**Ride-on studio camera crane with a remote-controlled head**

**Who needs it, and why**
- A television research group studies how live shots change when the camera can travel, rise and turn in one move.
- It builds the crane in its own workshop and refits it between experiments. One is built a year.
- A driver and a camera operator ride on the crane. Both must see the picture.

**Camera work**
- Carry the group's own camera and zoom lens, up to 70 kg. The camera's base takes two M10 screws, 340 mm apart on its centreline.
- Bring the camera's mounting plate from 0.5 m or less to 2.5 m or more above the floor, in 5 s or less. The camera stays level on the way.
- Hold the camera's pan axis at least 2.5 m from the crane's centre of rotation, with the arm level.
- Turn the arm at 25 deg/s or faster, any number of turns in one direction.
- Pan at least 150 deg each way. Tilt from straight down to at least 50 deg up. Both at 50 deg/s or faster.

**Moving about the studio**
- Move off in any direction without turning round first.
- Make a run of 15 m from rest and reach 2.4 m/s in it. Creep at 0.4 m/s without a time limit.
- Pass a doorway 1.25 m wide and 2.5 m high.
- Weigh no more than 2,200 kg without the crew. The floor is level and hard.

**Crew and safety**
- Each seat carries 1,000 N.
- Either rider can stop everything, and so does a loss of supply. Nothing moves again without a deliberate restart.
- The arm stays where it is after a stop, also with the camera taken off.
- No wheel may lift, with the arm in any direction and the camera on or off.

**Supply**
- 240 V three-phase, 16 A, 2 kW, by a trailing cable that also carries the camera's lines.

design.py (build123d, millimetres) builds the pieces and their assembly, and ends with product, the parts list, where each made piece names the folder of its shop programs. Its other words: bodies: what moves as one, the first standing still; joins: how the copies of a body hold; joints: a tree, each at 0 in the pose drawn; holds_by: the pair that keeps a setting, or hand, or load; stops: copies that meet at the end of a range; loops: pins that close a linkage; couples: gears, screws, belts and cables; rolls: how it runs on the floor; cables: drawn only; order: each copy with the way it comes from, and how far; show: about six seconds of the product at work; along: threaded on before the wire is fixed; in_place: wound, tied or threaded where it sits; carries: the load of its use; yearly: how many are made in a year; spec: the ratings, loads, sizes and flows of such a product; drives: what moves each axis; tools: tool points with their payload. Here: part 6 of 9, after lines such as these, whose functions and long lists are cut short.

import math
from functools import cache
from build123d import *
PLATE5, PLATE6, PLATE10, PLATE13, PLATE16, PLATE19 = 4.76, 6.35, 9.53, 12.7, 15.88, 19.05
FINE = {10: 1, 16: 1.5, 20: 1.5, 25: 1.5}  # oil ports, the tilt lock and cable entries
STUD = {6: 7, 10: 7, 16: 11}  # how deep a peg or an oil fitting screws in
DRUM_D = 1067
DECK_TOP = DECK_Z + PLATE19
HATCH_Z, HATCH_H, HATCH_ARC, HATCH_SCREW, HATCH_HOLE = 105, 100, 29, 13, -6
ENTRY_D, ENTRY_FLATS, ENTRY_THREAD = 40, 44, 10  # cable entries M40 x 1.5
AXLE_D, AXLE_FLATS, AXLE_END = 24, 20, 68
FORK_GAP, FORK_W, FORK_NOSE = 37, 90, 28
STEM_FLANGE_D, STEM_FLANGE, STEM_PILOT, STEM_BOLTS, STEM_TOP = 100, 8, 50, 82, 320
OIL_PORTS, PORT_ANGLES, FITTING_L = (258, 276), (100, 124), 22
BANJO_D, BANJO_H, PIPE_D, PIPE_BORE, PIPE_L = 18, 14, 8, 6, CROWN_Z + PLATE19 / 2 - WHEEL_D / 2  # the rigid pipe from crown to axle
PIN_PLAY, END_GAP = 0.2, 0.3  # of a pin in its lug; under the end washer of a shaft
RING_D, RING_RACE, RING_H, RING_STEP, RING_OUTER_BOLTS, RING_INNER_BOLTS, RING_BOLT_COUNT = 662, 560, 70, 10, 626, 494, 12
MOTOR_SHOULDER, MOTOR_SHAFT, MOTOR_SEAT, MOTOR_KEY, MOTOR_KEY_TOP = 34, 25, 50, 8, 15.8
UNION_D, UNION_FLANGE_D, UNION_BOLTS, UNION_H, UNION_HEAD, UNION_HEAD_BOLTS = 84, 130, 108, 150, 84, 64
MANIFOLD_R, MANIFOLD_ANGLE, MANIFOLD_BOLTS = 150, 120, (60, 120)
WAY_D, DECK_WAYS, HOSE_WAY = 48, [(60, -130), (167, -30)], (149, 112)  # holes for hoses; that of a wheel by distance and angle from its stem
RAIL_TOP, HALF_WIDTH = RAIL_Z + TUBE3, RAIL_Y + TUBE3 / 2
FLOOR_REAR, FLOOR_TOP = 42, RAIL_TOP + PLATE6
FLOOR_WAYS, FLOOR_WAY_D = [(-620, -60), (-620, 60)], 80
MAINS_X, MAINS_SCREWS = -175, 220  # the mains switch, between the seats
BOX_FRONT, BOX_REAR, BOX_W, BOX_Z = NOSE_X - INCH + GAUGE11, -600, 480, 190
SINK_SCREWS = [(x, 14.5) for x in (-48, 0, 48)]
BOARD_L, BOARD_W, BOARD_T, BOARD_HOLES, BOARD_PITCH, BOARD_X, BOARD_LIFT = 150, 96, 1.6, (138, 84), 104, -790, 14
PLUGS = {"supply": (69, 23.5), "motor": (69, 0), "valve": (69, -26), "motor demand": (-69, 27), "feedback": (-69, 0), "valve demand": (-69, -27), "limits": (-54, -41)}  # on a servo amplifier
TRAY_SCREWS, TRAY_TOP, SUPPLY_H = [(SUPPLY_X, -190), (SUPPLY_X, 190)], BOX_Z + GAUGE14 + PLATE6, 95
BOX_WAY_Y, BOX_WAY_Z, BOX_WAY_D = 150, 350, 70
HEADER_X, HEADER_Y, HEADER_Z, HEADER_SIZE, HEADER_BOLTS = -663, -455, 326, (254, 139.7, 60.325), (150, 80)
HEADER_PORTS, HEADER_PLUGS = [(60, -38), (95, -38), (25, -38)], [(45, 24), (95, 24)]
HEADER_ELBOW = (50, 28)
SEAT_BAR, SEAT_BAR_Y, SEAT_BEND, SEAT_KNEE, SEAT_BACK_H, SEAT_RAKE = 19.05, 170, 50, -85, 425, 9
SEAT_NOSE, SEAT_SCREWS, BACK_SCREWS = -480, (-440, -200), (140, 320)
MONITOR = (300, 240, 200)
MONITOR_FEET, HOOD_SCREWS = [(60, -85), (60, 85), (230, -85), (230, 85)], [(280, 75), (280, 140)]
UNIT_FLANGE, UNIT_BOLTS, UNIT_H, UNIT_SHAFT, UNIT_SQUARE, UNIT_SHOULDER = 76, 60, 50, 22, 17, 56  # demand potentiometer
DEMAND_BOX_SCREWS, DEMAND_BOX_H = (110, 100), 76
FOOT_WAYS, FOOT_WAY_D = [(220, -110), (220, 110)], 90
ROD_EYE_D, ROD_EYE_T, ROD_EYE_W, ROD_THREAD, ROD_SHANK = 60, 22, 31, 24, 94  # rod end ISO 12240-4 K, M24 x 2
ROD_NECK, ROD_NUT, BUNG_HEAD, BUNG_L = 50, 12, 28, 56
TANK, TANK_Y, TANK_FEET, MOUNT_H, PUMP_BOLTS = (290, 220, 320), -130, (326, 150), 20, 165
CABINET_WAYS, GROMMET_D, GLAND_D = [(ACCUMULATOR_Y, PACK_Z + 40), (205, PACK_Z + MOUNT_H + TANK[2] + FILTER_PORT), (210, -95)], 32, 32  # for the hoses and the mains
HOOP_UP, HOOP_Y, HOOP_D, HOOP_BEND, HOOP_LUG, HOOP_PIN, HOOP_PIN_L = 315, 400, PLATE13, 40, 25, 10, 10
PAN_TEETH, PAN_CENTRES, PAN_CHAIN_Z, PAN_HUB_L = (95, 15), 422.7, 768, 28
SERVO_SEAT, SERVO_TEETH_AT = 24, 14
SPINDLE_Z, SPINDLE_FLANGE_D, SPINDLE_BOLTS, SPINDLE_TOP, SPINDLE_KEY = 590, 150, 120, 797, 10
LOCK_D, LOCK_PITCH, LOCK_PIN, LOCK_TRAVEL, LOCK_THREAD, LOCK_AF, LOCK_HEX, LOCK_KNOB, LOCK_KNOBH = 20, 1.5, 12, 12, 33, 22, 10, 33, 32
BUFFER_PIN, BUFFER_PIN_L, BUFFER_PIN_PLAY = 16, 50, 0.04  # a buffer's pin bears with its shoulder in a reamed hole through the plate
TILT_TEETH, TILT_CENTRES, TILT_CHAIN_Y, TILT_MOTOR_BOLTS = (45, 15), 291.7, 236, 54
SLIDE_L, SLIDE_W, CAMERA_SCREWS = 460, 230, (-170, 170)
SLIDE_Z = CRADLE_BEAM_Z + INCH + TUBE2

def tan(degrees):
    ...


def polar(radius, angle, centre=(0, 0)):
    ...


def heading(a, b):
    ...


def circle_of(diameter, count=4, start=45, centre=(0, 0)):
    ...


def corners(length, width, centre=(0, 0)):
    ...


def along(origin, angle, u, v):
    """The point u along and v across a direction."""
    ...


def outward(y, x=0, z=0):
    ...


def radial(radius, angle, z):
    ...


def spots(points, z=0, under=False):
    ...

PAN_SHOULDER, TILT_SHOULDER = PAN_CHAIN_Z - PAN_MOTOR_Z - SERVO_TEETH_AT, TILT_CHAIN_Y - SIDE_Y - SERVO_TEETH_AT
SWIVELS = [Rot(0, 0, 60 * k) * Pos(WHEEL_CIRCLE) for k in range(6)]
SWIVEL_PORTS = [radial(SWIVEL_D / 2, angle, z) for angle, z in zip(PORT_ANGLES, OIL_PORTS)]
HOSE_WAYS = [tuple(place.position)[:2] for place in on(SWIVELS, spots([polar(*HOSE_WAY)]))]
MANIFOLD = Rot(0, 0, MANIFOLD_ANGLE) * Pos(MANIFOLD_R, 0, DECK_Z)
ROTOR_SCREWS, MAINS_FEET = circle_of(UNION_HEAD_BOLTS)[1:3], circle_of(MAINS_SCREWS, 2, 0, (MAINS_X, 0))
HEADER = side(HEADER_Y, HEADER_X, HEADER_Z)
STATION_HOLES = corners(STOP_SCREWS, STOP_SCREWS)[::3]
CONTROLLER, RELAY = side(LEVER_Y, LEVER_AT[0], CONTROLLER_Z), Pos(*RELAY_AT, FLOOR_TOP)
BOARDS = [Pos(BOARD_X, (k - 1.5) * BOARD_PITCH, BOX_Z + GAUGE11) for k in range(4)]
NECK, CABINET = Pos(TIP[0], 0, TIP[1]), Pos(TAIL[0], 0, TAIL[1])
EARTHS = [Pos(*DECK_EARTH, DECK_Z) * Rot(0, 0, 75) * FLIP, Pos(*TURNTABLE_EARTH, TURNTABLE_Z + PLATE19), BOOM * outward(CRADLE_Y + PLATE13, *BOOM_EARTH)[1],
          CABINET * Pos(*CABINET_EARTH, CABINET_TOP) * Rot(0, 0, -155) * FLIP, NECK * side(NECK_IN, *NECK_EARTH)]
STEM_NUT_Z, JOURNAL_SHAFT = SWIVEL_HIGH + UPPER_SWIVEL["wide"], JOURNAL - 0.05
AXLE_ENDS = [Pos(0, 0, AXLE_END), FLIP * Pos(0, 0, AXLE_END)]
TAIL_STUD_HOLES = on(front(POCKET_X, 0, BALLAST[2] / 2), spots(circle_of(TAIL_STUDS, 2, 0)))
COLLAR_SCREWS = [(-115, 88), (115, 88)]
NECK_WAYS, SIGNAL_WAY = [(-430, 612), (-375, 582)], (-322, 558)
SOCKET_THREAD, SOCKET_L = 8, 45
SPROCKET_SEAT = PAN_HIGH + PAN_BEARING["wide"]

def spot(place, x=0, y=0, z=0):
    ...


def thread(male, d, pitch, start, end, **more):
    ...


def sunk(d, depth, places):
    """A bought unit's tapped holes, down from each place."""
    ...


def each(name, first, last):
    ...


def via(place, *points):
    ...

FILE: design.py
def cable(d, finish, *legs, bend=4):
    """legs: a body and its corners, in turn. The cable rounds each corner at so many diameters, or as widely as its runs allow."""
    bodies, points = zip(*[(body, Vector(*p)) for body, corners in zip(legs[::2], legs[1::2]) for p in corners])
    runs = [b - a for a, b in zip(points, points[1:])]
    wants = [0, *[bend * d * tan(a.get_angle(b) / 2) for a, b in zip(runs, runs[1:])], 0]
    shares = [min(1, run.length / (a + b + 0.01)) for run, a, b in zip(runs, wants, wants[1:])]
    marks = [(bodies[0], points[0], runs[0])]
    for k in range(1, len(runs)):
        reach = wants[k] * min(shares[k - 1:k + 1])
        marks += [(bodies[k], points[k] - runs[k - 1].normalized() * reach, runs[k - 1]), (bodies[k], points[k] + runs[k].normalized() * reach, runs[k])]
    marks.append((bodies[-1], points[-1], runs[-1]))
    marks = marks[:1] + [b for a, b in zip(marks, marks[1:-1]) if min((b[1] - p).length for p in (a[1], points[-1])) > 1] + marks[-1:]
    return {"d": d, "finish": finish, "through": [[body, [round(c, 1) for c in p], [round(c, 3) for c in run.normalized()]] for body, p, run in marks]}


def wheel_hose(k, n):
    """From the manifold, round under the deck and up to a port of the wheel's swivel."""
    up = spot(SWIVELS[k], *along(polar(*HOSE_WAY), HOSE_WAY[1], 8, 13 * n - 6.5))[:2]
    radius, y, z = 286 - 14 * n, 24 * k - 60, -58 + 18 * n
    turn = (heading((0, 0), HOSE_WAYS[k]) - MANIFOLD_ANGLE + 180) % 360 - 180
    steps, low = round(abs(turn) / 45), 170 - 14 * (k if k < 2 else 7 - k)
    ring = [(*polar(radius, MANIFOLD_ANGLE + turn * (i + 1) / steps), low) for i in range(steps)]
    return cable(11, RUBBER, "chassis", [*via(MANIFOLD, (45, y, z), (radius - MANIFOLD_R - 12, y, z)), *ring, (*up, low), (*up, OIL_PORTS[n]),
                                         *via(SWIVELS[k] * SWIVEL_PORTS[n], (0, 0, FITTING_L + 22), (0, 0, FITTING_L))], bend=3.5)


def from_tag(k, out=25):
    """Out of the tag under an earth screw."""
    return via(EARTHS[k], (15.75, 0, 2.45), (15.75 + out, 0, 2.45))


def terminal(board, plug):
    """Down to a plug on a servo amplifier."""
    return via(BOARDS[board], (*PLUGS[plug], 112), (*PLUGS[plug], TERMINAL_TOP))


def branch(first, second, plug):
    """Cores that leave their cable at one amplifier and go on to the same plug of the next."""
    return [*via(BOARDS[first] * Pos(*PLUGS[plug]), (0, 0, TERMINAL_TOP + 5), (-10, 0, 112)), *terminal(second, plug)]


def into_box(s, y=0, z=0):
    """In through the back of the amplifier box."""
    return [(BOX_REAR + 60, s * BOX_WAY_Y + y, BOX_WAY_Z + z), (BOX_REAR - 70, s * BOX_WAY_Y + y, BOX_WAY_Z + z)]


def down_floor(s, x=0, y=0):
    """Down through the floor into the amplifier box."""
    return [(FLOOR_WAYS[s > 0][0] + x, FLOOR_WAYS[s > 0][1] + y, z) for z in (570, 340)]


def up_tower(s, x=0, y=0, z=0):
    """From under the floor, wide of the steering motor, up through the tower's foot."""
    return [(40, s * 260 + y, 378 + z), (170 + x, s * 240 + y, 378 + z), *[(FOOT_WAYS[s > 0][0] + x, FOOT_WAYS[s > 0][1] + y, up) for up in (378 + z, 640)]]


def into_neck(x):
    """In through the gooseneck's small grommet."""
    return via(NECK, *[(SIGNAL_WAY[0] + x, y, SIGNAL_WAY[1]) for y in (160, 70)])


def header_outlet(port, out=0):
    """A point so far below the mouth of an elbow on the oil header."""
    return spot(HEADER, HEADER_PORTS[port][0], HEADER_PORTS[port][1] - HEADER_ELBOW[0] - out, HEADER_SIZE[2] + HEADER_ELBOW[1])


def from_header(port, y):
    """Down from an elbow of the oil header, under it and up to the room below the floor."""
    x, near, low = header_outlet(port, 110)
    return [header_outlet(port), (x, near, low), (x, y, low), (x, y, 378)]


def under_relay(x, y):
    """Down from a gland of the safety relay."""
    return via(RELAY, (x, y, 0), (x, y, 385 - FLOOR_TOP))


def to_rotor(angle, z):
    """Up, over the path of the steering motor, and in to the rotary joint."""
    return [(*polar(240, angle), 378), (*polar(205, angle), z), (*polar(UNION_HEAD / 2, angle), z)]


X, Y, Z = [1, 0, 0], [0, 1, 0], [0, 0, 1]
RUBBER, WHITE, GREEN = "black rubber", "white plastic", "green plastic"
INLET = radial(DRUM_D / 2, HATCH_HOLE, HATCH_Z + HATCH_H / 2)
TERMINAL_TOP = BOARD_LIFT + BOARD_T + 12  # the mouth of a socket on a servo amplifier
MAINS, SUPPLY_TOP = Pos(MAINS_X, 0, FLOOR_TOP), TRAY_TOP + SUPPLY_H

product = {
    "name": "Remote-head camera crane",
    "yearly": 1,
    "pieces": {
        "Deck": {"folder": "deck", "material": "mild steel S235", "finish": "#8b8f92 paint"},
        "Deck grommet": {"bought": "open grommet, bore 44, for a hole of 48 in 19 mm plate", "finish": "black rubber", "material": "rubber NBR", "grams": 9},
        "Swivel housing": {"folder": "swivel_housing", "material": "structural steel S355", "finish": "blackened steel"},
        "Journal ring": {"bought": "rotary seal 36 x 43.5 x 3.2, PTFE glide ring on an O-ring, double-acting, 300 bar", "finish": "black rubber", "material": "rubber NBR", "grams": 2},
        "Lower swivel cup": {"bought": "taper roller bearing 32008, 40 x 68 x 19", "finish": "ground steel", "material": "bearing steel 100Cr6", "grams": 95},
        "Lower swivel cone": {"bought": "taper roller bearing 32008, 40 x 68 x 19", "finish": "ground steel", "material": "bearing steel 100Cr6", "grams": 180},
        "Swivel seal": {"bought": "shaft seal 50 x 68 x 8", "finish": "black rubber", "material": "rubber NBR", "grams": 18},
        "Upper swivel cup": {"bought": "taper roller bearing 30206, 30 x 62 x 17.25", "finish": "ground steel", "material": "bearing steel 100Cr6", "grams": 76},
        "Upper swivel cone": {"bought": "taper roller bearing 30206, 30 x 62 x 17.25", "finish": "ground steel", "material": "bearing steel 100Cr6", "grams": 154},
        "Cap screw M8x30": {"bought": "ISO4762 M8x30"},
        "Swivel fitting": {"bought": "straight hose fitting, M10x1 taper stud, 250 bar", "finish": "zinc steel", "material": "steel", "grams": 22, "threads": [thread(True, 10, 1, [0, 0, -STUD[10]], [0, 0, 0])]},
        "Fork crown": {"folder": "fork_crown", "material": "mild steel S235", "finish": "#8b8f92 paint"},
        "Fork leg": {"folder": "fork_leg", "material": "mild steel S235", "finish": "#8b8f92 paint"},
        "Fork pipe": {"bought": "steel pipe 8 x 1, made up with two banjo eyes M10 at 95.5 centres and their sealing washers, 250 bar", "finish": "zinc steel", "material": "steel", "grams": 42},
        "Banjo bolt": {"bought": "banjo bolt DIN 7643, M10x1", "finish": "zinc steel", "material": "steel", "grams": 16, "threads": [thread(True, 10, 1, [0, 0, -BANJO_H - STUD[10]], [0, 0, -BANJO_H])]},
        "Face ring": {"bought": "ORING 10x2"},
        "Stem": {"folder": "stem", "material": "alloy steel 42CrMo4", "finish": "steel", "threads": [thread(True, 30, 1.5, [0, 0, STEM_TOP], [0, 0, STEM_NUT_Z - 1])]},
        "Wheel sprocket": {"bought": "plate sprocket 12B-1, 24 teeth, bore 50, four curved slots", "finish": "steel", "material": "steel", "grams": 1280},
        "Washer M8": {"bought": "ISO7089 M8"},
        "Hex bolt M8x35": {"bought": "ISO4017 M8x35"},
        "Stem nut": {"bought": "lock nut KMK 6, M30x1.5, with locking screw", "finish": "steel", "material": "steel", "grams": 60, "threads": [thread(False, 30, 1.5, [0, 0, 9], [0, 0, 0])]},
        "Dust cap": {"bought": "push-on cap for a diameter of 84, 20 deep", "finish": "black plastic", "material": "LDPE", "grams": 24},
        "Motor axle": {"bought": "hydraulic orbit wheel motor 40 cm3, 76 bar, direct drive, with check valves and 100 bar seals, so that it needs no drain line", "finish": "steel", "material": "steel", "grams": 2300, "threads": [thread(True, 20, 2.5, [0, 0, s * AXLE_END], [0, 0, s * (FORK_GAP + PLATE13 - 0.3)]) for s in (-1, 1)] + [thread(False, 10, FINE[10], spot(end), spot(end, z=-10)) for end in AXLE_ENDS]},
        "Motor hub": {"bought": "hydraulic orbit wheel motor 40 cm3, 76 bar, direct drive, with check valves and 100 bar seals, so that it needs no drain line", "finish": "#55595c paint", "material": "steel", "grams": 3400},
        "Tyre band": {"bought": "press-on solid tyre 160 x 56 x 130, hard rubber on a steel band", "finish": "blackened steel", "material": "steel", "grams": 550},
        "Tyre": {"bought": "press-on solid tyre 160 x 56 x 130, hard rubber on a steel band", "finish": "black rubber", "material": "rubber NR", "grams": 380},
        "Brake axle": {"bought": "wheel hub with spring-applied drum brake, 25 N m, released by oil, with a second port to bleed and flush it", "finish": "steel", "material": "steel", "grams": 1700, "threads": [thread(True, 20, 2.5, [0, 0, s * AXLE_END], [0, 0, s * (FORK_GAP + PLATE13 - 0.3)]) for s in (-1, 1)] + [thread(False, 10, FINE[10], spot(end), spot(end, z=-10)) for end in AXLE_ENDS]},
        "Brake hub": {"bought": "wheel hub with spring-applied drum brake, 25 N m, released by oil, with a second port to bleed and flush it", "finish": "#55595c paint", "material": "steel", "grams": 3100},
        "Axle nut": {"bought": "ISO4032 M20"},
        "Oil motor": {"bought": "hydraulic orbit motor 250 cm3, 76 bar, disc valve, taper roller bearings for 12 kN at 60 mm, with spring brake delayed 1 s, tachogenerator and an endless two-wiper potentiometer, geared 1.6:1", "finish": "#55595c paint", "material": "steel", "grams": 6900},

        "Oil motor shaft": {"bought": "hydraulic orbit motor 250 cm3, 76 bar, disc valve, taper roller bearings for 12 kN at 60 mm, with spring brake delayed 1 s, tachogenerator and an endless two-wiper potentiometer, geared 1.6:1", "finish": "steel", "material": "steel", "grams": 1000, "threads": sunk(10, 25, [Pos(0, 0, MOTOR_SHOULDER + MOTOR_SEAT - END_GAP)])},
        "Slot washer M10": {"bought": "hardened clamping washer DIN 6340 M10, 10.5 x 28 x 4", "finish": "blackened steel", "material": "alloy steel 42CrMo4", "grams": 16},
        "Hex bolt M10x50": {"bought": "ISO4017 M10x50"},
        "Flange nut": {"bought": "serrated flange nut M10, class 8, zinc plated, DIN 6923", "finish": "zinc steel", "material": "steel", "grams": 11, "threads": [thread(False, 10, 1.5, [0, 0, 10], [0, 0, 0])]},
        "Steering sprocket": {"bought": "long-hub sprocket 12B-1, 15 teeth, hub 56 x 50, bored 25, keyway 8", "finish": "steel", "material": "steel", "grams": 1100},
        "Large washer M10": {"bought": "large washer ISO 7093 M10, 10.5 x 30 x 2.5", "finish": "zinc steel", "material": "steel", "grams": 12},
        "Cap screw M10x20": {"bought": "ISO4762 M10x20"},
        "Cap screw M10x25": {"bought": "ISO4762 M10x25"},
        "Slew pinion": {"folder": "slew_pinion", "material": "alloy steel 42CrMo4", "finish": "steel"},
        "Slew motor": {"bought": "hydraulic orbit motor 160 cm3, 76 bar, disc valve, taper roller bearings for 12 kN at 60 mm, with spring brake delayed 1 s and tachogenerator", "finish": "#55595c paint", "material": "steel", "grams": 6900},
        "Slew motor shaft": {"bought": "hydraulic orbit motor 160 cm3, 76 bar, disc valve, taper roller bearings for 12 kN at 60 mm, with spring brake delayed 1 s and tachogenerator", "finish": "steel", "material": "steel", "grams": 1000, "threads": sunk(10, 25, [Pos(0, 0, MOTOR_SHOULDER + MOTOR_SEAT - END_GAP)])},
        "Steering chain": {"bought": "roller chain 12B-1, simplex, 172 pitches", "finish": "steel", "material": "steel", "grams": 3800},
        "Chain keeper": {"folder": "chain_keeper", "material": "mild steel S235", "finish": "blackened steel"},
        "Button screw M8x35": {"bought": "ISO7380 M8x35"},
        "Servo manifold": {"bought": "manifold 76 bar with three servo valves 24 V, a proportional brake valve with its own driver, a priority valve, a freewheel valve piloted by the brake line, and two-way cross-line relief valves at 76 bar for slew and travel", "finish": "#55595c paint", "material": "aluminium", "grams": 8250, "threads": sunk(8, 18, spots(corners(*MANIFOLD_BOLTS)))},
        "Cap screw M8x35": {"bought": "ISO4762 M8x35"},
        "Rotary joint body": {"bought": "rotary joint, two oil passages DN12 76 bar, with slip ring 36 ways 16 A, four coaxial ways, and an endless two-wiper potentiometer 1:1", "finish": "#55595c paint", "material": "steel", "grams": 4200},
        "Rotary joint rotor": {"bought": "rotary joint, two oil passages DN12 76 bar, with slip ring 36 ways 16 A, four coaxial ways, and an endless two-wiper potentiometer 1:1", "finish": "steel", "material": "steel", "grams": 4000, "threads": sunk(6, 16, spots(ROTOR_SCREWS, RAIL_TOP - DECK_TOP))},
        "Cap screw M8x25": {"bought": "ISO4762 M8x25"},
        "Inlet breaker": {"bought": "enclosed circuit breaker 240 V three-phase 16 A with 30 mA residual current trip, lockable off, with cable glands", "finish": "#8b8f92 paint", "material": "ABS", "grams": 750},
        "Earth tag": {"bought": "bare ring terminal 4 mm2, M5", "finish": "tin", "material": "copper", "grams": 1.5},
        "Cap screw M5x8": {"bought": "ISO4762 M5x8"},
        "Skirt": {"folder": "skirt", "material": "steel DC01", "finish": "#8b8f92 paint"},
        "Cable guard": {"folder": "cable_guard", "material": "steel DC01", "finish": "#8b8f92 paint"},
        "Clinch nut M5": {"bought": "CLINCH M5"},
        "Button screw M6x12": {"bought": "ISO7380 M6x12"},
        "Hatch": {"folder": "hatch", "material": "steel DC01", "finish": "#8b8f92 paint"},
        "Blanking plug": {"bought": "hexagon blanking plug M40x1.5, nickel-plated brass", "finish": "chrome", "material": "brass", "grams": 90, "threads": [thread(True, ENTRY_D, 1.5, [0, 0, -ENTRY_THREAD], [0, 0, 0])]},
        "Entry nut": {"bought": "hex lock nut M40x1.5, 46 across flats", "finish": "brass", "material": "brass", "grams": 24, "threads": [thread(False, 40, 1.5, [0, 0, 5], [0, 0, 0])]},
        "Trailing cable socket": {"bought": "multipole connector with keyed right-angle plug and cable clamp, 3 x 240 V 16 A, earth and camera lines, M40x1.5", "finish": "#55595c paint", "material": "aluminium", "grams": 300, "threads": [thread(True, ENTRY_D, 1.5, [0, 0, -ENTRY_THREAD], [0, 0, 0])]},
        "Button screw M5x10": {"bought": "ISO7380 M5x10"},
        "Turntable plate": {"folder": "turntable_plate", "material": "mild steel S235", "finish": "#8b8f92 paint"},
        "Side beam": {"folder": "side_beam", "material": "mild steel S235", "finish": "#8b8f92 paint"},
        "Rear beam": {"folder": "rear_beam", "material": "mild steel S235", "finish": "#8b8f92 paint"},
        "Beam cap": {"folder": "beam_cap", "material": "mild steel S235", "finish": "#8b8f92 paint"},
        "Near rail": {"folder": "near_rail", "material": "mild steel S235", "finish": "#8b8f92 paint"},
        "Far rail": {"folder": "far_rail", "material": "mild steel S235", "finish": "#8b8f92 paint"},
        "Rail cap": {"folder": "rail_cap", "material": "mild steel S235", "finish": "#8b8f92 paint"},
        "Front member": {"folder": "front_member", "material": "mild steel S235", "finish": "#8b8f92 paint"},
        "Seat member": {"folder": "seat_member", "material": "mild steel S235", "finish": "#8b8f92 paint"},
        "Tower bearer": {"folder": "tower_bearer", "material": "mild steel S235", "finish": "#8b8f92 paint"},
        "Nose arm": {"folder": "nose_arm", "material": "mild steel S235", "finish": "#55595c paint"},
        "Nose tube": {"folder": "nose_tube", "material": "mild steel S235", "finish": "#55595c paint"},
        "Console post": {"folder": "console_post", "material": "mild steel S235", "finish": "#55595c paint"},
        "Amplifier box": {"folder": "amplifier_box", "material": "steel DC01", "finish": "#55595c paint"},
        "Door post": {"folder": "door_post", "material": "mild steel S235", "finish": "#55595c paint"},
        "Box back": {"folder": "box_back", "material": "steel DC01", "finish": "#55595c paint"},
        "Nose plate": {"folder": "nose_plate", "material": "mild steel S235", "finish": "#55595c paint"},
        "Foot frame": {"folder": "foot_frame", "material": "mild steel S235", "finish": "#8b8f92 paint"},
        "Foot bar": {"folder": "foot_bar", "material": "mild steel S235", "finish": "#8b8f92 paint"},
        "Guard stay": {"folder": "guard_stay", "material": "mild steel S235", "finish": "#55595c paint"},
        "Guard rail": {"folder": "guard_rail", "material": "mild steel S235", "finish": "#8b8f92 paint"},
        "Cable ring": {"bought": "round ring, 8 mm wire, 62 inside, bright steel", "finish": "#55595c paint", "material": "mild steel S235", "grams": 87},
        "Header bracket": {"folder": "header_bracket", "material": "mild steel S235", "finish": "#8b8f92 paint"},
        "Console shelf": {"folder": "console_shelf", "material": "mild steel S235", "finish": "#55595c paint"},
        "Console strut": {"folder": "console_strut", "material": "mild steel S235", "finish": "#55595c paint"},
        "Monitor bracket": {"folder": "monitor_bracket", "material": "mild steel S235", "finish": "#55595c paint"},
        "Driver bracket": {"folder": "driver_bracket", "material": "mild steel S235", "finish": "#55595c paint"},
        "Monitor tray": {"folder": "monitor_tray", "material": "steel DC01", "finish": "#8b8f92 paint"},
        "Steering pad": {"folder": "steering_pad", "material": "mild steel S235", "finish": "#55595c paint"},
        "Pan bar stand": {"folder": "pan_bar_stand", "material": "mild steel S235", "finish": "#55595c paint"},
        "Zoom bracket": {"folder": "zoom_bracket", "material": "mild steel S235", "finish": "black paint"},
        "Box grommet": {"bought": "open grommet, bore 60, for a hole of 70 in 2 mm sheet", "finish": "black rubber", "material": "rubber NBR", "grams": 12},
        "Slewing ring outer": {"bought": "slewing ring, race 560, four-point ball bearing with lip seals, internal gear m3 z144, made to order", "finish": "steel", "material": "alloy steel 42CrMo4", "grams": 50000, "threads": sunk(12, 30, spots(circle_of(RING_OUTER_BOLTS, RING_BOLT_COUNT, 15), 0, True))},
        "Slewing ring inner": {"bought": "slewing ring, race 560, four-point ball bearing with lip seals, internal gear m3 z144, made to order", "finish": "steel", "material": "alloy steel 42CrMo4", "grams": 53000, "threads": sunk(12, 30, spots(circle_of(RING_INNER_BOLTS, RING_BOLT_COUNT, 15), RING_H + RING_STEP))},
        "Cap screw M12x45": {"bought": "ISO4762 M12x45"},
        "Ring dowel": {"bought": "hardened dowel pin ISO 8734, 10 m6 x 40", "finish": "ground steel", "material": "steel", "grams": 24},
        "Tower foot": {"folder": "tower_foot", "material": "mild steel S235", "finish": "#8b8f92 paint"},
        "Ram foot": {"folder": "ram_foot", "material": "mild steel S235", "finish": "#8b8f92 paint"},
        "Tower cheek": {"folder": "tower_cheek", "material": "mild steel S235", "finish": "#8b8f92 paint"},
        "Leg front": {"folder": "leg_front", "material": "mild steel S235", "finish": "#55595c paint"},
        "Leg back": {"folder": "leg_back", "material": "mild steel S235", "finish": "#8b8f92 paint"},
        "Tower ladder": {"folder": "tower_ladder", "material": "mild steel S235", "finish": "#55595c paint"},
        "Tower hood": {"folder": "tower_hood", "material": "mild steel S235", "finish": "#8b8f92 paint"},
        "Lower skin": {"folder": "lower_skin", "material": "mild steel S235", "finish": "#8b8f92 paint"},
        "Upper skin": {"folder": "upper_skin", "material": "mild steel S235", "finish": "#8b8f92 paint"},
        "Stay bracket": {"folder": "stay_bracket", "material": "mild steel S235", "finish": "#8b8f92 paint"},
        "Hoop lug": {"folder": "hoop_lug", "material": "mild steel S235", "finish": "#55595c paint"},
        "Tower grommet": {"bought": "open grommet, bore 80, for a hole of 90 in 13 mm plate", "finish": "black rubber", "material": "rubber NBR", "grams": 32},
        "Hex bolt M16x40": {"bought": "ISO4017 M16x40"},
        "Floor": {"folder": "floor", "material": "mild steel S235", "finish": "#55595c paint"},
        "Seat box": {"folder": "seat_box", "material": "steel DC01", "finish": "#8b8f92 paint"},
        "Seat box side": {"folder": "seat_box_side", "material": "steel DC01", "finish": "#8b8f92 paint"},
        "Lever stand": {"folder": "lever_stand", "material": "mild steel S235", "finish": "#55595c paint"},
        "Floor grommet": {"bought": "open grommet, bore 70, for a hole of 80 in 6 mm plate", "finish": "black rubber", "material": "rubber NBR", "grams": 20},
        "Mains switch": {"bought": "enclosed key isolator 240 V three-phase 16 A, with three 10 A fuses and cable glands", "finish": "#8b8f92 paint", "material": "steel", "grams": 2100},
        "Safety relay": {"bought": "enclosed two-channel emergency stop relay 24 V with monitored start, two contactors 24 V DC 25 A and cable glands", "finish": "#8b8f92 paint", "material": "ABS", "grams": 1200},
        "Button screw M6x10": {"bought": "ISO7380 M6x10"},
        "Seat frame": {"folder": "seat_frame", "material": "mild steel S235", "finish": "chrome"},
        "Seat cushion": {"bought": "seat cushion, vinyl over foam on a plywood base with M6 tee nuts", "finish": "#1b1b1b plastic", "material": "plywood", "grams": 2200, "threads": sunk(6, 20, spots([(x, s * SEAT_BAR_Y) for x in SEAT_SCREWS for s in (-1, 1)], 0, True))},
        "Cap screw M6x35": {"bought": "ISO4762 M6x35"},
        "Seat back": {"bought": "seat back, vinyl over foam on a plywood base with M6 tee nuts", "finish": "#1b1b1b plastic", "material": "plywood", "grams": 1400, "threads": sunk(6, 20, spots([(x, s * SEAT_BAR_Y) for x in BACK_SCREWS for s in (-1, 1)], 0, True))},
        "Button screw M6x35": {"bought": "ISO7380 M6x35"},
        "Button screw M6x16": {"bought": "ISO7380 M6x16"},
        "Large washer M6": {"bought": "large washer DIN 440 M6, 6.6 x 22 x 2", "finish": "zinc steel", "material": "steel", "grams": 5},
        "Button screw M6x20": {"bought": "ISO7380 M6x20"},
        "Side kerb": {"folder": "side_kerb", "material": "aluminium 6061-T6", "finish": "aluminium"},
        "Front kerb": {"folder": "front_kerb", "material": "aluminium 6061-T6", "finish": "aluminium"},
        "Button screw M6x45": {"bought": "ISO7380 M6x45"},
        "Seat catch": {"bought": "over-centre catch, 124 long", "finish": "zinc steel", "material": "steel", "grams": 95},
        "Button screw M5x8": {"bought": "ISO7380 M5x8"},
        "Headset peg": {"bought": "hanging peg, 34 long, M6 stud", "finish": "zinc steel", "material": "steel", "grams": 60, "threads": [thread(True, 6, 1, [0, 0, -STUD[6]], [0, 0, 0])]},
        "Oil header": {"folder": "oil_header", "material": "aluminium 6061-T6", "finish": "aluminium"},
        "Hose fitting": {"bought": "swivel elbow hose fitting, M16x1.5 taper stud, 250 bar", "finish": "zinc steel", "material": "steel", "grams": 190, "threads": [thread(True, 16, 1.5, [0, 0, -STUD[16]], [0, 0, 0])]},
        "Screw plug": {"bought": "hexagon screw plug, M16x1.5 taper", "finish": "blackened steel", "material": "steel", "grams": 30, "threads": [thread(True, 16, 1.5, [0, 0, -STUD[16]], [0, 0, 0])]},
        "Cap screw M8x20": {"bought": "ISO4762 M8x20"},
        "Amplifier tray": {"folder": "amplifier_tray", "material": "aluminium 5052-H32", "finish": "aluminium"},
        "Board standoff": {"bought": "STANDOFF M3x14"},
        "Servo amplifier": {"folder": "servo_amplifier", "material": "FR4", "finish": "green plastic"},
        "Heat sink": {"bought": "extruded heat sink 110 x 35 x 50, 2 K/W, tapped M3", "finish": "black aluminium", "material": "aluminium", "grams": 190, "threads": sunk(3, 8, spots(SINK_SCREWS, 0, True))},
        "Pan screw M3x6": {"bought": "ISO7045 M3x6"},
        "Power supply": {"bought": "stabilised power supply 240 V to 24 V 20 A, fused", "finish": "zinc steel", "material": "steel", "grams": 3800},
        "Cap screw M4x8": {"bought": "ISO4762 M4x8"},
        "Box door": {"folder": "box_door", "material": "steel DC01", "finish": "#55595c paint"},
        "Door rail": {"folder": "door_rail", "material": "aluminium 6061-T6", "finish": "aluminium"},
        "Demand unit": {"bought": "endless two-wiper servo potentiometer 5k in a flanged case, with friction brake and settable stops", "finish": "#55595c paint", "material": "aluminium", "grams": 520},
        "Demand shaft": {"bought": "endless two-wiper servo potentiometer 5k in a flanged case, with friction brake and settable stops", "finish": "steel", "material": "steel", "grams": 250, "threads": sunk(8, 20, [Pos(0, 0, UNIT_SHOULDER + PLATE16 - END_GAP)])},
        "Cap screw M5x12": {"bought": "ISO4762 M5x12"},
        "Heading pointer": {"folder": "heading_pointer", "material": "aluminium 5052-H32", "finish": "#c9ccce paint"},
        "Handwheel spokes": {"folder": "handwheel_spokes", "material": "mild steel S235", "finish": "#8b8f92 paint"},
        "Handwheel rim": {"folder": "handwheel_rim", "material": "mild steel S235", "finish": "#8b8f92 paint"},
        "Large washer M8": {"bought": "large washer DIN 440 M8, 9 x 28 x 3", "finish": "zinc steel", "material": "steel", "grams": 13},
        "Button screw M8x20": {"bought": "ISO7380 M8x20"},
        "Control lever": {"folder": "control_lever", "material": "aluminium 5052-H32", "finish": "black paint"},
        "Slew knob body": {"bought": "rate knob with potentiometer 5k, sprung to centre, 45 degrees each way", "finish": "chrome", "material": "steel", "grams": 160, "threads": [thread(True, 8, 1.25, [0, 0, -15], [0, 0, 0])]},
        "Slew knob": {"bought": "rate knob with potentiometer 5k, sprung to centre, 45 degrees each way", "finish": "black plastic", "material": "bakelite", "grams": 70},
        "Pan bar grip": {"bought": "pan bar grip with force transducer and zoom potentiometer, M8 stud", "finish": "white plastic", "material": "aluminium", "grams": 420, "threads": [thread(True, 8, 1.25, [0, 0, -15], [0, 0, 0])]},
        "Focus capstan": {"folder": "focus_capstan", "material": "aluminium 5052-H32", "finish": "black paint"},
        "Zoom box": {"bought": "zoom demand box with presets, 24 V", "finish": "black paint", "material": "aluminium", "grams": 1800, "threads": sunk(6, 14, spots(corners(*DEMAND_BOX_SCREWS), 0, True))},
        "Cap screw M6x16": {"bought": "ISO4762 M6x16"},
        "Stop button": {"bought": "emergency stop station, latching, 2 NC, 240 V 6 A", "finish": "#9a9a9a plastic", "material": "ABS", "grams": 180, "threads": sunk(5, 14, spots(STATION_HOLES, 0, True))},
        "Start button": {"bought": "push button station, flush, spring return, 1 NO, 240 V 6 A", "finish": "#9a9a9a plastic", "material": "ABS", "grams": 150, "threads": sunk(5, 14, spots(STATION_HOLES, 0, True))},
        "Drive controller": {"bought": "sealed programmable controller 24 V with keyed plugs, 16 analogue inputs, 4 analogue outputs and a relay contact", "finish": "black paint", "material": "aluminium", "grams": 450, "threads": sunk(5, 14, spots(STATION_HOLES, 0, True))},
        "Cap screw M5x20": {"bought": "ISO4762 M5x20"},
        "Pedal base": {"bought": "treadle pedal with potentiometer 5k, return spring and end stops", "finish": "#55595c paint", "material": "aluminium", "grams": 900},
        "Pedal treadle": {"bought": "treadle pedal with potentiometer 5k, return spring and end stops", "finish": "aluminium", "material": "aluminium", "grams": 480},
        "Monitor": {"bought": "8 in monochrome picture monitor, 405 lines, 240 V 60 W", "finish": "#c9ccce paint", "material": "aluminium", "grams": 9000, "threads": sunk(6, 14, spots(MONITOR_FEET, 0, True)) + sunk(5, 12, [place for x, z in HOOD_SCREWS for place in outward(MONITOR[1] / 2, x, z)])},
        "Near hood": {"folder": "monitor_hood", "material": "aluminium 5052-H32", "finish": "#55595c paint"},
        "Near hood side": {"folder": "monitor_hood_side", "material": "aluminium 5052-H32", "finish": "#55595c paint"},
        "Visor": {"folder": "visor", "material": "aluminium 5052-H32", "finish": "#c9ccce paint"},
        "Far hood": {"folder": "monitor_hood", "material": "aluminium 5052-H32", "finish": "#c9ccce paint"},
        "Far hood side": {"folder": "monitor_hood_side", "material": "aluminium 5052-H32", "finish": "#c9ccce paint"},
        "Script holder": {"folder": "script_holder", "material": "aluminium 5052-H32", "finish": "#55595c paint"},
        "Ram barrel": {"bought": "hydraulic cylinder 63/35 x 381, 816 shut, cushioned, bushed eyes for 25 mm pins, with servo valve and load-holding valve, 180 bar", "finish": "#8b8f92 paint", "material": "steel", "grams": 13500},
        "Ram rod": {"bought": "hydraulic cylinder 63/35 x 381, 816 shut, cushioned, bushed eyes for 25 mm pins, with servo valve and load-holding valve, 180 bar", "finish": "chrome", "material": "steel", "grams": 6000},
        "Ram pin": {"folder": "ram_pin", "material": "alloy steel 42CrMo4", "finish": "ground steel"},
        "Pin cap": {"folder": "pin_cap", "material": "stainless steel 303", "finish": "stainless steel"},
        "Button screw M10x25": {"bought": "ISO7380 M10x25"},
        "Levelling rod": {"folder": "levelling_rod", "material": "mild steel S235", "finish": "#8b8f92 paint"},
        "Right-hand bung": {"folder": "right_hand_bung", "material": "mild steel S235", "finish": "#8b8f92 paint", "threads": [thread(False, ROD_THREAD, 2, [0, 0, 0], [0, 0, BUNG_L])]},
        "Right-hand nut": {"bought": "ISO4035 M24x2"},
        "Right-hand rod end": {"bought": "lined rod end ISO 12240-4 K 25, right-hand stud M24 x 2, 68 kN", "finish": "zinc steel", "material": "steel", "grams": 650, "threads": [thread(True, ROD_THREAD, 2, [0, 0, ROD_SHANK], [0, 0, 37])]},
        "Left-hand bung": {"folder": "left_hand_bung", "material": "mild steel S235", "finish": "#8b8f92 paint", "threads": [thread(False, ROD_THREAD, 2, [0, 0, 0], [0, 0, BUNG_L], hand="left")]},
        "Left-hand nut": {"bought": "thin nut M24x2, left-hand", "finish": "zinc steel", "material": "steel", "grams": 63, "threads": [thread(False, ROD_THREAD, 2, [0, 0, 0], [0, 0, ROD_NUT], hand="left")]},
        "Left-hand rod end": {"bought": "lined rod end ISO 12240-4 K 25, left-hand stud M24 x 2, 68 kN", "finish": "zinc steel", "material": "steel", "grams": 650, "threads": [thread(True, ROD_THREAD, 2, [0, 0, ROD_SHANK], [0, 0, 37], hand="left")]},
        "Tail rod": {"folder": "tail_rod", "material": "mild steel S235", "finish": "#8b8f92 paint"},
        "Tower sleeve": {"folder": "tower_sleeve", "material": "mild steel S235", "finish": "blackened steel"},
        "Rod shaft": {"folder": "rod_shaft", "material": "alloy steel 42CrMo4", "finish": "ground steel"},
        "Boom tube": {"folder": "boom_tube", "material": "structural steel S355", "finish": "#8b8f92 paint"},
        "Boom saddle": {"folder": "boom_saddle", "material": "mild steel S235", "finish": "#8b8f92 paint"},
        "Trunnion plate": {"folder": "trunnion_plate", "material": "mild steel S235", "finish": "#8b8f92 paint"},
        "Ram lug": {"folder": "ram_lug", "material": "mild steel S235", "finish": "#8b8f92 paint"},
        "Cable duct": {"folder": "cable_duct", "material": "steel DC01", "finish": "#8b8f92 paint"},
        "Boom end": {"folder": "boom_end", "material": "mild steel S235", "finish": "#8b8f92 paint"},
        "Tip fork": {"folder": "tip_fork", "material": "mild steel S235", "finish": "#8b8f92 paint"},
        "Tail fork": {"folder": "tail_fork", "material": "mild steel S235", "finish": "#8b8f92 paint"},
        "Boom hub": {"folder": "boom_hub", "material": "structural steel S355", "finish": "#8b8f92 paint"},
        "Boom nose": {"folder": "boom_nose", "material": "steel DC01", "finish": "#c9ccce paint"},
        "Trunnion housing": {"folder": "trunnion_housing", "material": "steel C45", "finish": "blackened steel"},
        "Cap screw M8x45": {"bought": "ISO4762 M8x45"},
        "Pivot bearing cup": {"bought": "taper roller bearing LM29749/LM29710, 38.1 x 65.09 x 18.03", "finish": "ground steel", "material": "bearing steel 100Cr6", "grams": 80},
        "Pivot bearing cone": {"bought": "taper roller bearing LM29749/LM29710, 38.1 x 65.09 x 18.03", "finish": "ground steel", "material": "bearing steel 100Cr6", "grams": 160},
        "Pivot seal": {"bought": "shaft seal 50 x 65 x 8", "finish": "black rubber", "material": "rubber NBR", "grams": 15},
        "End spacer": {"folder": "end_spacer", "material": "steel C45", "finish": "steel"},
        "Trunnion spacer": {"folder": "trunnion_spacer", "material": "steel C45", "finish": "steel"},
        "Elevation pot": {"bought": "hollow-shaft potentiometer 5k, bore 1.5 in, sealed", "finish": "black paint", "material": "aluminium", "grams": 190},
        "Elevation pot hub": {"bought": "hollow-shaft potentiometer 5k, bore 1.5 in, sealed", "finish": "steel", "material": "steel", "grams": 170},
        "Cap screw M4x10": {"bought": "ISO4762 M4x10"},
        "Shim": {"bought": "arbor shims 1 1/2 x 2 1/8 in, packed to 1 mm", "finish": "steel", "material": "steel", "grams": 9},
        "Trunnion shaft": {"folder": "trunnion_shaft", "material": "hardened shaft steel", "finish": "ground steel"},
        "Cabinet base": {"folder": "cabinet_base", "material": "mild steel S235", "finish": "black paint"},
        "Cabinet shell": {"folder": "cabinet_shell", "material": "steel DC01", "finish": "#8b8f92 paint"},
        "Cabinet post": {"folder": "cabinet_post", "material": "mild steel S235", "finish": "#8b8f92 paint"},
        "Hanger post": {"folder": "hanger_post", "material": "mild steel S235", "finish": "#8b8f92 paint"},
        "Cabinet lid": {"folder": "cabinet_lid", "material": "mild steel S235", "finish": "#8b8f92 paint"},
        "Cabinet hanger": {"folder": "cabinet_hanger", "material": "mild steel S235", "finish": "#8b8f92 paint"},
        "Pivot lug": {"folder": "pivot_lug", "material": "mild steel S235", "finish": "#c9ccce paint"},
        "Link lug": {"folder": "link_lug", "material": "mild steel S235", "finish": "#c9ccce paint"},
        "Stay arm": {"folder": "stay_arm", "material": "mild steel S235", "finish": "black paint"},
        "Cabinet grommet": {"bought": "open grommet, bore 22, for a hole of 32 in 3 mm sheet", "finish": "black rubber", "material": "rubber NBR", "grams": 6},
        "Mains gland": {"bought": "brass cable gland M32 x 1.5, cable 14 to 21 mm, IP68", "finish": "chrome", "material": "brass", "grams": 110, "threads": [thread(True, GLAND_D, 1.5, [0, 0, -8], [0, 0, 0])]},
        "Gland nut": {"bought": "hex lock nut M32x1.5, 36 across flats", "finish": "brass", "material": "brass", "grams": 11, "threads": [thread(False, 32, 1.5, [0, 0, 4], [0, 0, 0])]},
        "Ballast plate": {"folder": "ballast_plate", "material": "mild steel S235", "finish": "black paint", "threads": sunk(12, 20, TAIL_STUD_HOLES)},
        "Pack plate": {"folder": "pack_plate", "material": "mild steel S235", "finish": "#8b8f92 paint"},
        "Rubber mount": {"bought": "rubber buffer 30 x 20, M8 stud and M8 hole", "finish": "black rubber", "material": "rubber NR", "grams": 45, "threads": [thread(True, 8, 1.25, [0, 0, -11], [0, 0, 0]), thread(False, 8, 1.25, [0, 0, MOUNT_H], [0, 0, MOUNT_H - 10])]},
        "Oil tank": {"bought": "oil tank 18 l, filled, with filler breather, submerged gear pump 5 cm3 with suction pipe to the floor, relief valve, check valve, 3 micron pressure filter and 10 micron return filter", "finish": "#55595c paint", "material": "steel", "grams": 34000, "threads": sunk(10, 16, spots(circle_of(PUMP_BOLTS, start=0))) + sunk(8, 14, spots(COLLAR_SCREWS))},
        "Cap screw M8x12": {"bought": "ISO4762 M8x12"},
        "Pump motor": {"bought": "IEC induction motor 90 B5, two speeds, 1.1 kW at 1420 rpm, 240 V three-phase", "finish": "#55595c paint", "material": "aluminium", "grams": 16000},
        "Hex bolt M10x25": {"bought": "ISO4017 M10x25"},
        "Safety block": {"bought": "accumulator safety block with pressure switch and isolating valve 24 V", "finish": "#55595c paint", "material": "steel", "grams": 3100, "threads": [thread(False, 36, 2, [0, 0, 70], [0, 0, 44])]},
        "Accumulator collar": {"folder": "accumulator_collar", "material": "mild steel S235", "finish": "#8b8f92 paint"},
        "Accumulator": {"bought": "bladder accumulator 24 l, 100 bar, charged with nitrogen to 50 bar", "finish": "black paint", "material": "steel", "grams": 50000, "threads": [thread(True, 36, 2, [0, 0, -22], [0, 0, 0])]},
        "Hex bolt M16x200": {"bought": "ISO4017 M16x200"},
        "Tail stud": {"bought": "ROD M12x120"},
        "Tail weight": {"folder": "tail_weight", "material": "mild steel S235", "finish": "black paint"},
        "Nut M12": {"bought": "ISO4032 M12"},
        "Lid plug": {"bought": "blind grommet for a hole of 64 in 6 mm plate", "finish": "black rubber", "material": "rubber NBR", "grams": 16},
        "Cap screw M12x25": {"bought": "ISO4762 M12x25"},
        "Cabinet door": {"folder": "cabinet_door", "material": "steel DC01", "finish": "#8b8f92 paint"},
        "Pump starter": {"bought": "enclosed contactor with 24 V coil, overload relay, fuses and cable glands, 240 V three-phase 9 A", "finish": "#8b8f92 paint", "material": "steel", "grams": 2600},
        "End shaft": {"folder": "end_shaft", "material": "hardened shaft steel", "finish": "ground steel"},
        "Link sleeve": {"folder": "link_sleeve", "material": "mild steel S235", "finish": "blackened steel"},
        "Lug sleeve": {"folder": "lug_sleeve", "material": "mild steel S235", "finish": "blackened steel"},
        "Link shaft": {"folder": "link_shaft", "material": "alloy steel 42CrMo4", "finish": "ground steel"},
        "Stay pin": {"folder": "stay_pin", "material": "alloy steel 42CrMo4", "finish": "steel"},
        "Large washer M12": {"bought": "large washer ISO 7093 M12, 13 x 37 x 3", "finish": "zinc steel", "material": "steel", "grams": 22},
        "Hex bolt M12x60": {"bought": "ISO4017 M12x60"},
        "Guard hoop": {"folder": "guard_hoop", "material": "structural steel S355", "finish": "black paint"},
        "Hoop eye": {"folder": "hoop_eye", "material": "mild steel S235", "finish": "black paint"},
        "Hoop hanger": {"folder": "hoop_hanger", "material": "mild steel S235", "finish": "black paint"},
        "Hoop pin": {"bought": "shoulder screw ISO 7379 10 x 10, M8", "finish": "blackened steel", "material": "steel", "grams": 21, "threads": [thread(True, 8, 1.25, [0, 0, -HOOP_PIN_L - 13], [0, 0, -HOOP_PIN_L])]},
        "Near neck cheek": {"folder": "near_neck_cheek", "material": "aluminium 5052-H32", "finish": "#8b8f92 paint"},
        "Rod pad": {"folder": "rod_pad", "material": "aluminium 5052-H32", "finish": "#55595c paint"},
        "Neck arch": {"folder": "neck_arch", "material": "aluminium 5052-H32", "finish": "#55595c paint"},
        "Neck rear": {"folder": "neck_rear", "material": "aluminium 5052-H32", "finish": "#8b8f92 paint"},
        "Lower nose plate": {"folder": "lower_nose_plate", "material": "aluminium 5052-H32", "finish": "#8b8f92 paint"},
        "Far neck cheek": {"folder": "far_neck_cheek", "material": "aluminium 5052-H32", "finish": "#8b8f92 paint"},
        "Nose bulkhead": {"folder": "nose_bulkhead", "material": "aluminium 5052-H32", "finish": "#8b8f92 paint"},
        "Upper nose plate": {"folder": "upper_nose_plate", "material": "aluminium 5052-H32", "finish": "#8b8f92 paint"},
        "Neck back": {"folder": "neck_back", "material": "aluminium 5052-H32", "finish": "#8b8f92 paint"},
        "Pan motor bracket": {"folder": "pan_motor_bracket", "material": "aluminium 5052-H32", "finish": "#8b8f92 paint"},
        "Neck socket": {"bought": "multipole bulkhead socket M25x1.5 with keyed plug and cable clamp, 7 A, with coaxial contacts", "finish": "chrome", "material": "brass", "grams": 150, "threads": [thread(True, 25, 1.5, [0, 0, -SOCKET_THREAD], [0, 0, 0])]},
        "Neck grommet": {"bought": "open grommet, bore 10, for a hole of 16 in 10 mm plate", "finish": "black rubber", "material": "rubber NBR", "grams": 2},
        "Tip cap": {"folder": "tip_cap", "material": "aluminium 6061-T6", "finish": "#c9ccce paint"},
        "Cap screw M8x16": {"bought": "ISO4762 M8x16"},
        "Neck sleeve": {"folder": "neck_sleeve", "material": "mild steel S235", "finish": "blackened steel"},
        "Neck shaft": {"folder": "neck_shaft", "material": "alloy steel 42CrMo4", "finish": "ground steel"},
        "Set screw M8x25": {"bought": "ISO4026 M8x25"},
        "Pan hub": {"folder": "pan_hub", "material": "aluminium 6061-T6", "finish": "#8b8f92 paint"},
        "Pan bearing cup": {"bought": "taper roller bearing 30210, 50 x 90 x 21.75", "finish": "ground steel", "material": "bearing steel 100Cr6", "grams": 178},
        "Pan bearing cone": {"bought": "taper roller bearing 30210, 50 x 90 x 21.75", "finish": "ground steel", "material": "bearing steel 100Cr6", "grams": 362},
        "Pan seal": {"bought": "shaft seal 65 x 90 x 10", "finish": "black rubber", "material": "rubber NBR", "grams": 30},
        "Limit switch": {"bought": "bistable magnetic limit switch with probe, 24 V 1 A", "finish": "#55595c paint", "material": "aluminium", "grams": 130},
        "Cap screw M6x20": {"bought": "ISO4762 M6x20"},
        "Pan spindle": {"folder": "pan_spindle", "material": "steel C45", "finish": "steel", "threads": [thread(True, 50, 1.5, [0, 0, SPINDLE_TOP], [0, 0, SPROCKET_SEAT + PAN_HUB_L - 1])]},
        "Limit magnet": {"bought": "MAGNET 6x3"},
        "Spindle key": {"bought": "parallel key DIN 6885 A 10 x 8 x 18", "finish": "steel", "material": "steel", "grams": 10},
        "Pan motor": {"bought": "DC servo gear motor 24 V 100 W, planetary 50:1, with tachogenerator and brake", "finish": "black paint", "material": "steel", "grams": 3400},
        "Pan motor shaft": {"bought": "DC servo gear motor 24 V 100 W, planetary 50:1, with tachogenerator and brake", "finish": "steel", "material": "steel", "grams": 280, "threads": sunk(5, 12.5, [Pos(0, 0, PAN_SHOULDER + SERVO_SEAT - END_GAP)])},
        "Standoff M5x30": {"bought": "hexagon standoff M5 x 30, male and female", "finish": "zinc steel", "material": "steel", "grams": 13, "threads": [thread(True, 5, 0.8, [0, 0, -6], [0, 0, 0]), thread(False, 5, 0.8, [0, 0, 30], [0, 0, 18])]},
        "Fairing": {"folder": "fairing", "material": "ABS", "finish": "#a9adb0 paint"},
        "Pan case plate": {"folder": "pan_case_plate", "material": "aluminium 5052-H32", "finish": "#8b8f92 paint"},
        "Pan case nose": {"folder": "pan_case_nose", "material": "aluminium 5052-H32", "finish": "#8b8f92 paint"},
        "Case grommet": {"bought": "open grommet, bore 6, for a hole of 16 in 6 mm plate", "finish": "black rubber", "material": "rubber NBR", "grams": 2},
        "Cap screw M6x55": {"bought": "ISO4762 M6x55"},
        "Pan sprocket": {"bought": "sprocket 05B-1, 95 teeth, bore 50, keyway 10", "finish": "steel", "material": "steel", "grams": 1150},
        "Spindle nut": {"bought": "slotted lock nut KM10, M50x1.5", "finish": "steel", "material": "steel", "grams": 140, "threads": [thread(False, 50, 1.5, [0, 0, 11], [0, 0, 0])]},
        "Pan motor sprocket": {"bought": "sprocket 05B-1, 15 teeth, bore 14, keyway 5", "finish": "steel", "material": "steel", "grams": 100},
        "Large washer M5": {"bought": "large washer DIN 440 M5, 5.5 x 18 x 2", "finish": "zinc steel", "material": "steel", "grams": 4},
        "Pan chain": {"bought": "roller chain 05B-1, simplex, 164 pitches", "finish": "steel", "material": "steel", "grams": 255},
        "Chain shoe": {"folder": "chain_shoe", "material": "phosphor bronze", "finish": "bronze"},
        "Cap screw M6x25": {"bought": "ISO4762 M6x25"},
        "Standoff M5x45": {"bought": "hexagon standoff M5 x 45, male and female", "finish": "zinc steel", "material": "steel", "grams": 19, "threads": [thread(True, 5, 0.8, [0, 0, -6], [0, 0, 0]), thread(False, 5, 0.8, [0, 0, 45], [0, 0, 33])]},
        "Pot coupling": {"bought": "rubber coupling bush 6 x 10 x 12", "finish": "black rubber", "material": "rubber NBR", "grams": 1},
        "Pan case lid": {"folder": "pan_case_lid", "material": "aluminium 5052-H32", "finish": "#8b8f92 paint"},
        "Pan case wall": {"folder": "pan_case_wall", "material": "aluminium 5052-H32", "finish": "#8b8f92 paint"},
        "Pan case end": {"folder": "pan_case_end", "material": "aluminium 5052-H32", "finish": "#8b8f92 paint"},
        "Lid grommet": {"bought": "open grommet, bore 6, for a hole of 16 in 3 mm sheet", "finish": "black rubber", "material": "rubber NBR", "grams": 2},
        "Clinch nut M4": {"bought": "CLINCH M4"},
        "Pan pot": {"bought": "servo potentiometer 5k, three turns, flanged", "finish": "black paint", "material": "aluminium", "grams": 85},
        "Pan pot shaft": {"bought": "servo potentiometer 5k, three turns, flanged", "finish": "steel", "material": "steel", "grams": 12},
        "Pot cap": {"folder": "pot_cap", "material": "aluminium 6061-T6", "finish": "#c9ccce paint"},
        "Button screw M5x40": {"bought": "ISO7380 M5x40"},
        "Yoke crown": {"folder": "yoke_crown", "material": "aluminium 5052-H32", "finish": "#55595c paint"},
        "Yoke tube": {"folder": "yoke_tube", "material": "aluminium 6061-T4", "finish": "#55595c paint"},
        "Yoke web": {"folder": "yoke_web", "material": "aluminium 5052-H32", "finish": "#55595c paint"},
        "Yoke strap": {"folder": "yoke_strap", "material": "mild steel S235", "finish": "#55595c paint"},
        "Yoke ring": {"bought": "weld-on ring with foot, 6 mm wire, 50 inside, aluminium", "finish": "#55595c paint", "material": "aluminium 5052-H32", "grams": 13},
        "Yoke plate": {"folder": "yoke_plate", "material": "aluminium 5052-H32", "finish": "#55595c paint"},
        "Lock plate": {"folder": "lock_plate", "material": "aluminium 5052-H32", "finish": "#55595c paint"},
        "Tilt buffer": {"bought": "polyurethane spring ISO 10069, 50 x 17 x 32, 90 Shore A, fitted 1 mm short", "finish": "black rubber", "material": "rubber PU", "grams": 66},
        "Buffer pin": {"bought": "shoulder screw ISO 7379 16 x 50, M12", "finish": "blackened steel", "material": "steel", "grams": 128, "threads": [thread(True, 12, 1.75, [0, 0, -BUFFER_PIN_L - 18], [0, 0, -BUFFER_PIN_L])]},
        "Buffer nut": {"bought": "hex lock nut DIN 985 M12, with nylon insert", "finish": "zinc steel", "material": "steel", "grams": 18, "threads": [thread(False, 12, 1.75, [0, 0, 12], [0, 0, 0])]},
        "Lock body": {"bought": "index plunger M20x1.5, pin 12, travel 12, with rest position", "finish": "zinc steel", "material": "steel", "grams": 66, "threads": [thread(True, LOCK_D, LOCK_PITCH, [0, 0, -1], [0, 0, -LOCK_THREAD])]},
        "Lock plunger": {"bought": "index plunger M20x1.5, pin 12, travel 12, with rest position", "finish": "black plastic", "material": "steel", "grams": 66},
        "Yoke tube plug": {"bought": "tube insert, for 1 1/8 in tube with a bore of 5/8 in", "finish": "black plastic", "material": "LDPE", "grams": 5},
        "Drive side": {"folder": "drive_side", "material": "aluminium 5052-H32", "finish": "#55595c paint"},
        "Cradle beam": {"folder": "cradle_beam", "material": "aluminium 6061-T6", "finish": "#55595c paint"},
        "Trim beam": {"folder": "trim_beam", "material": "aluminium 6061-T6", "finish": "#55595c paint"},
        "Cradle bar": {"folder": "cradle_bar", "material": "aluminium 6061-T6", "finish": "#55595c paint"},
        "Idle side": {"folder": "idle_side", "material": "aluminium 5052-H32", "finish": "#55595c paint"},
        "Stop post": {"folder": "stop_post", "material": "aluminium 6061-T6", "finish": "#55595c paint"},
        "Slide rail": {"folder": "slide_rail", "material": "aluminium 6061-T6", "finish": "black paint"},
        "Camera slide": {"folder": "camera_slide", "material": "aluminium 5052-H32", "finish": "black paint"},
        "Rivet nut": {"bought": "blind rivet nut M8, flat head, sheet 0.5-3, steel", "finish": "zinc steel", "material": "steel", "grams": 7, "threads": [thread(False, 8, 1.25, [0, 0, -8.5], [0, 0, -16.5])]},
        "Tilt housing": {"folder": "tilt_housing", "material": "aluminium 6061-T6", "finish": "#55595c paint"},
        "Tilt bearing outer": {"bought": "BEARING 6205"},
        "Tilt bearing inner": {"bought": "BEARING 6205"},
        "Cap screw M6x30": {"bought": "ISO4762 M6x30"},
        "Tilt motor": {"bought": "DC servo gear motor 24 V 100 W, spur gearbox 100:1, with tachogenerator and brake", "finish": "#55595c paint", "material": "steel", "grams": 7200, "threads": sunk(5, 14, spots(circle_of(TILT_MOTOR_BOLTS)))},
        "Tilt motor shaft": {"bought": "DC servo gear motor 24 V 100 W, spur gearbox 100:1, with tachogenerator and brake", "finish": "steel", "material": "steel", "grams": 200, "threads": sunk(5, 12.5, [Pos(0, 0, TILT_SHOULDER + SERVO_SEAT - END_GAP)])},
        "Hex bolt M5x20": {"bought": "ISO4017 M5x20"},
        "Tilt motor sprocket": {"bought": "sprocket 06B-1, 15 teeth, bore 14, keyway 5", "finish": "steel", "material": "steel", "grams": 120},
        "Tilt sprocket": {"bought": "sprocket 06B-1, 45 teeth, bore 25, keyway 8", "finish": "steel", "material": "steel", "grams": 800},
        "Tilt chain": {"bought": "roller chain 06B-1, simplex, 92 pitches", "finish": "steel", "material": "steel", "grams": 360},
        "Standoff M5x40": {"bought": "hexagon standoff M5 x 40, male and female", "finish": "zinc steel", "material": "steel", "grams": 17, "threads": [thread(True, 5, 0.8, [0, 0, -6], [0, 0, 0]), thread(False, 5, 0.8, [0, 0, 40], [0, 0, 28])]},
        "Tilt pot": {"bought": "hollow-shaft potentiometer 5k, bore 25, keyed", "finish": "black paint", "material": "aluminium", "grams": 140},
        "Tilt pot hub": {"bought": "hollow-shaft potentiometer 5k, bore 25, keyed", "finish": "steel", "material": "steel", "grams": 280},
        "Stub shaft": {"folder": "stub_shaft", "material": "steel C45", "finish": "steel"},
        "Stub key": {"bought": "parallel key DIN 6885 A 8 x 7 x 22", "finish": "steel", "material": "steel", "grams": 9},
        "Tilt cap lid": {"folder": "tilt_cap_lid", "material": "aluminium 5052-H32", "finish": "#8b8f92 paint"},
        "Tilt cap wall": {"folder": "tilt_cap_wall", "material": "aluminium 5052-H32", "finish": "#8b8f92 paint"},
        "Tilt case lid": {"folder": "tilt_case_lid", "material": "aluminium 5052-H32", "finish": "#8b8f92 paint"},
        "Tilt case wall": {"folder": "tilt_case_wall", "material": "aluminium 5052-H32", "finish": "#8b8f92 paint"},
        "Camera": {"bought": "image orthicon television camera, 4.5 in, with servo zoom lens and hood", "finish": "#d9dadb paint", "material": "aluminium", "grams": 56000, "threads": sunk(10, 26, spots([(x, 0) for x in CAMERA_SCREWS], SLIDE_Z + PLATE13, True))},
        "Zoom lens": {"bought": "image orthicon television camera, 4.5 in, with servo zoom lens and hood", "finish": "#c9ccce paint", "material": "aluminium", "grams": 9000},
        "Lens ring": {"bought": "image orthicon television camera, 4.5 in, with servo zoom lens and hood", "finish": "black paint", "material": "aluminium", "grams": 300},
        "Lens glass": {"bought": "image orthicon television camera, 4.5 in, with servo zoom lens and hood", "finish": "#101418 plastic", "material": "glass", "grams": 90},
        "Lens hood": {"bought": "image orthicon television camera, 4.5 in, with servo zoom lens and hood", "finish": "#c9ccce paint", "material": "aluminium", "grams": 800, "inside": "black paint"},
        "Hex bolt M10x35": {"bought": "ISO4017 M10x35"},
        "Trim weight": {"folder": "trim_weight", "material": "mild steel S235", "finish": "#55595c paint"},
        "Cap screw M8x70": {"bought": "ISO4762 M8x70"},
    },
    "bodies": {
        "chassis": ["Deck-1"],
        **{f"fork {k}": [f"{name}-{k}" for name in ("Lower swivel cone", "Upper swivel cone", "Fork crown", "Stem", "Wheel sprocket", "Stem nut")]
           + [copy for name in ("Fork leg", "Face ring", "Axle nut", "Fork pipe") for copy in each(name, 2 * k - 1, 2 * k)]
           + [copy for name in ("Washer M8", "Hex bolt M8x35", "Banjo bolt") for copy in each(name, 4 * k - 3, 4 * k)]
           + [f"{'Motor' if k % 2 else 'Brake'} axle-{(k + 1) // 2}"] for k in range(1, 7)},
        "wheel 1": ["Motor hub-1", "Tyre band-1", "Tyre-1"],
        "wheel 3": ["Motor hub-2", "Tyre band-2", "Tyre-2"],
        "wheel 5": ["Motor hub-3", "Tyre band-3", "Tyre-3"],
        "wheel 2": ["Tyre band-4", "Tyre-4", "Brake hub-1"],
        "wheel 4": ["Tyre band-5", "Tyre-5", "Brake hub-2"],
        "wheel 6": ["Tyre band-6", "Tyre-6", "Brake hub-3"],
        "steering motor": ["Oil motor shaft-1", "Steering sprocket-1", "Large washer M10-1", "Cap screw M10x20-1"],
        "slew motor": ["Slew motor shaft-1", "Large washer M10-2", "Cap screw M10x20-2", "Slew pinion-1"],
        "platform": ["Rotary joint rotor-1", "Earth tag-2", "Cap screw M5x8-2", "Clinch nut M5-16", "Clinch nut M5-17", *each("Button screw M6x12", 10, 13), "Blanking plug-3",
            "Entry nut-4", *each("Button screw M5x10", 16, 23), "Turntable plate-1", "Side beam-1", "Side beam-2", "Rear beam-1", *each("Beam cap", 1, 4), "Near rail-1",
            "Far rail-1", *each("Rail cap", 1, 4), "Front member-1", "Seat member-1", "Tower bearer-1", "Tower bearer-2", "Nose arm-1", "Nose arm-2", "Nose tube-1",
            "Console post-1", "Console post-2", "Amplifier box-1", "Door post-1", "Door post-2", "Box back-1", "Nose plate-1", "Foot frame-1", "Foot frame-2", "Foot bar-1",
            "Foot bar-2", "Guard stay-1", "Guard stay-2", "Guard rail-1", "Cable ring-1", "Header bracket-1", "Console shelf-1", "Console strut-1", "Monitor bracket-1",
            "Monitor bracket-2", "Driver bracket-1", "Driver bracket-2", "Monitor tray-1", "Monitor tray-2", "Steering pad-1", "Pan bar stand-1", "Box grommet-1",
            "Box grommet-2", "Slewing ring inner-1", *each("Cap screw M12x45", 1, 12), "Tower foot-1", "Ram foot-1", "Ram foot-2", "Tower cheek-1", "Tower cheek-2",
            "Leg front-1", "Leg front-2", "Leg back-1", "Leg back-2", "Tower ladder-1", "Tower ladder-2", "Tower hood-1", "Tower hood-2", "Lower skin-1", "Lower skin-2",
            "Upper skin-1", "Upper skin-2", "Stay bracket-1", "Stay bracket-2", "Hoop lug-1", "Hoop lug-2", "Tower grommet-1", "Tower grommet-2",
            *each("Hex bolt M16x40", 1, 8), "Floor-1", "Seat box-1", "Seat box-2", *each("Seat box side", 1, 4), "Lever stand-1", "Floor grommet-1", "Floor grommet-2",
            "Mains switch-1", "Button screw M6x10-3", "Button screw M6x10-4", "Seat frame-1", "Seat frame-2", "Seat cushion-1", "Seat cushion-2",
            *each("Cap screw M6x35", 1, 8), "Seat back-1", "Seat back-2", *each("Button screw M6x35", 1, 8), "Button screw M6x16-1", "Button screw M6x16-2",
            "Large washer M6-1", "Large washer M6-2", *each("Button screw M6x20", 1, 6), "Side kerb-1", "Side kerb-2", "Front kerb-1", "Front kerb-2",
            *each("Button screw M6x45", 1, 8), "Seat catch-1", "Seat catch-2", *each("Button screw M5x8", 1, 6), "Headset peg-1", "Headset peg-2", "Oil header-1",
            *each("Hose fitting", 1, 3), *each("Screw plug", 1, 5), *each("Cap screw M8x20", 1, 4), "Amplifier tray-1", *each("Board standoff", 1, 16),
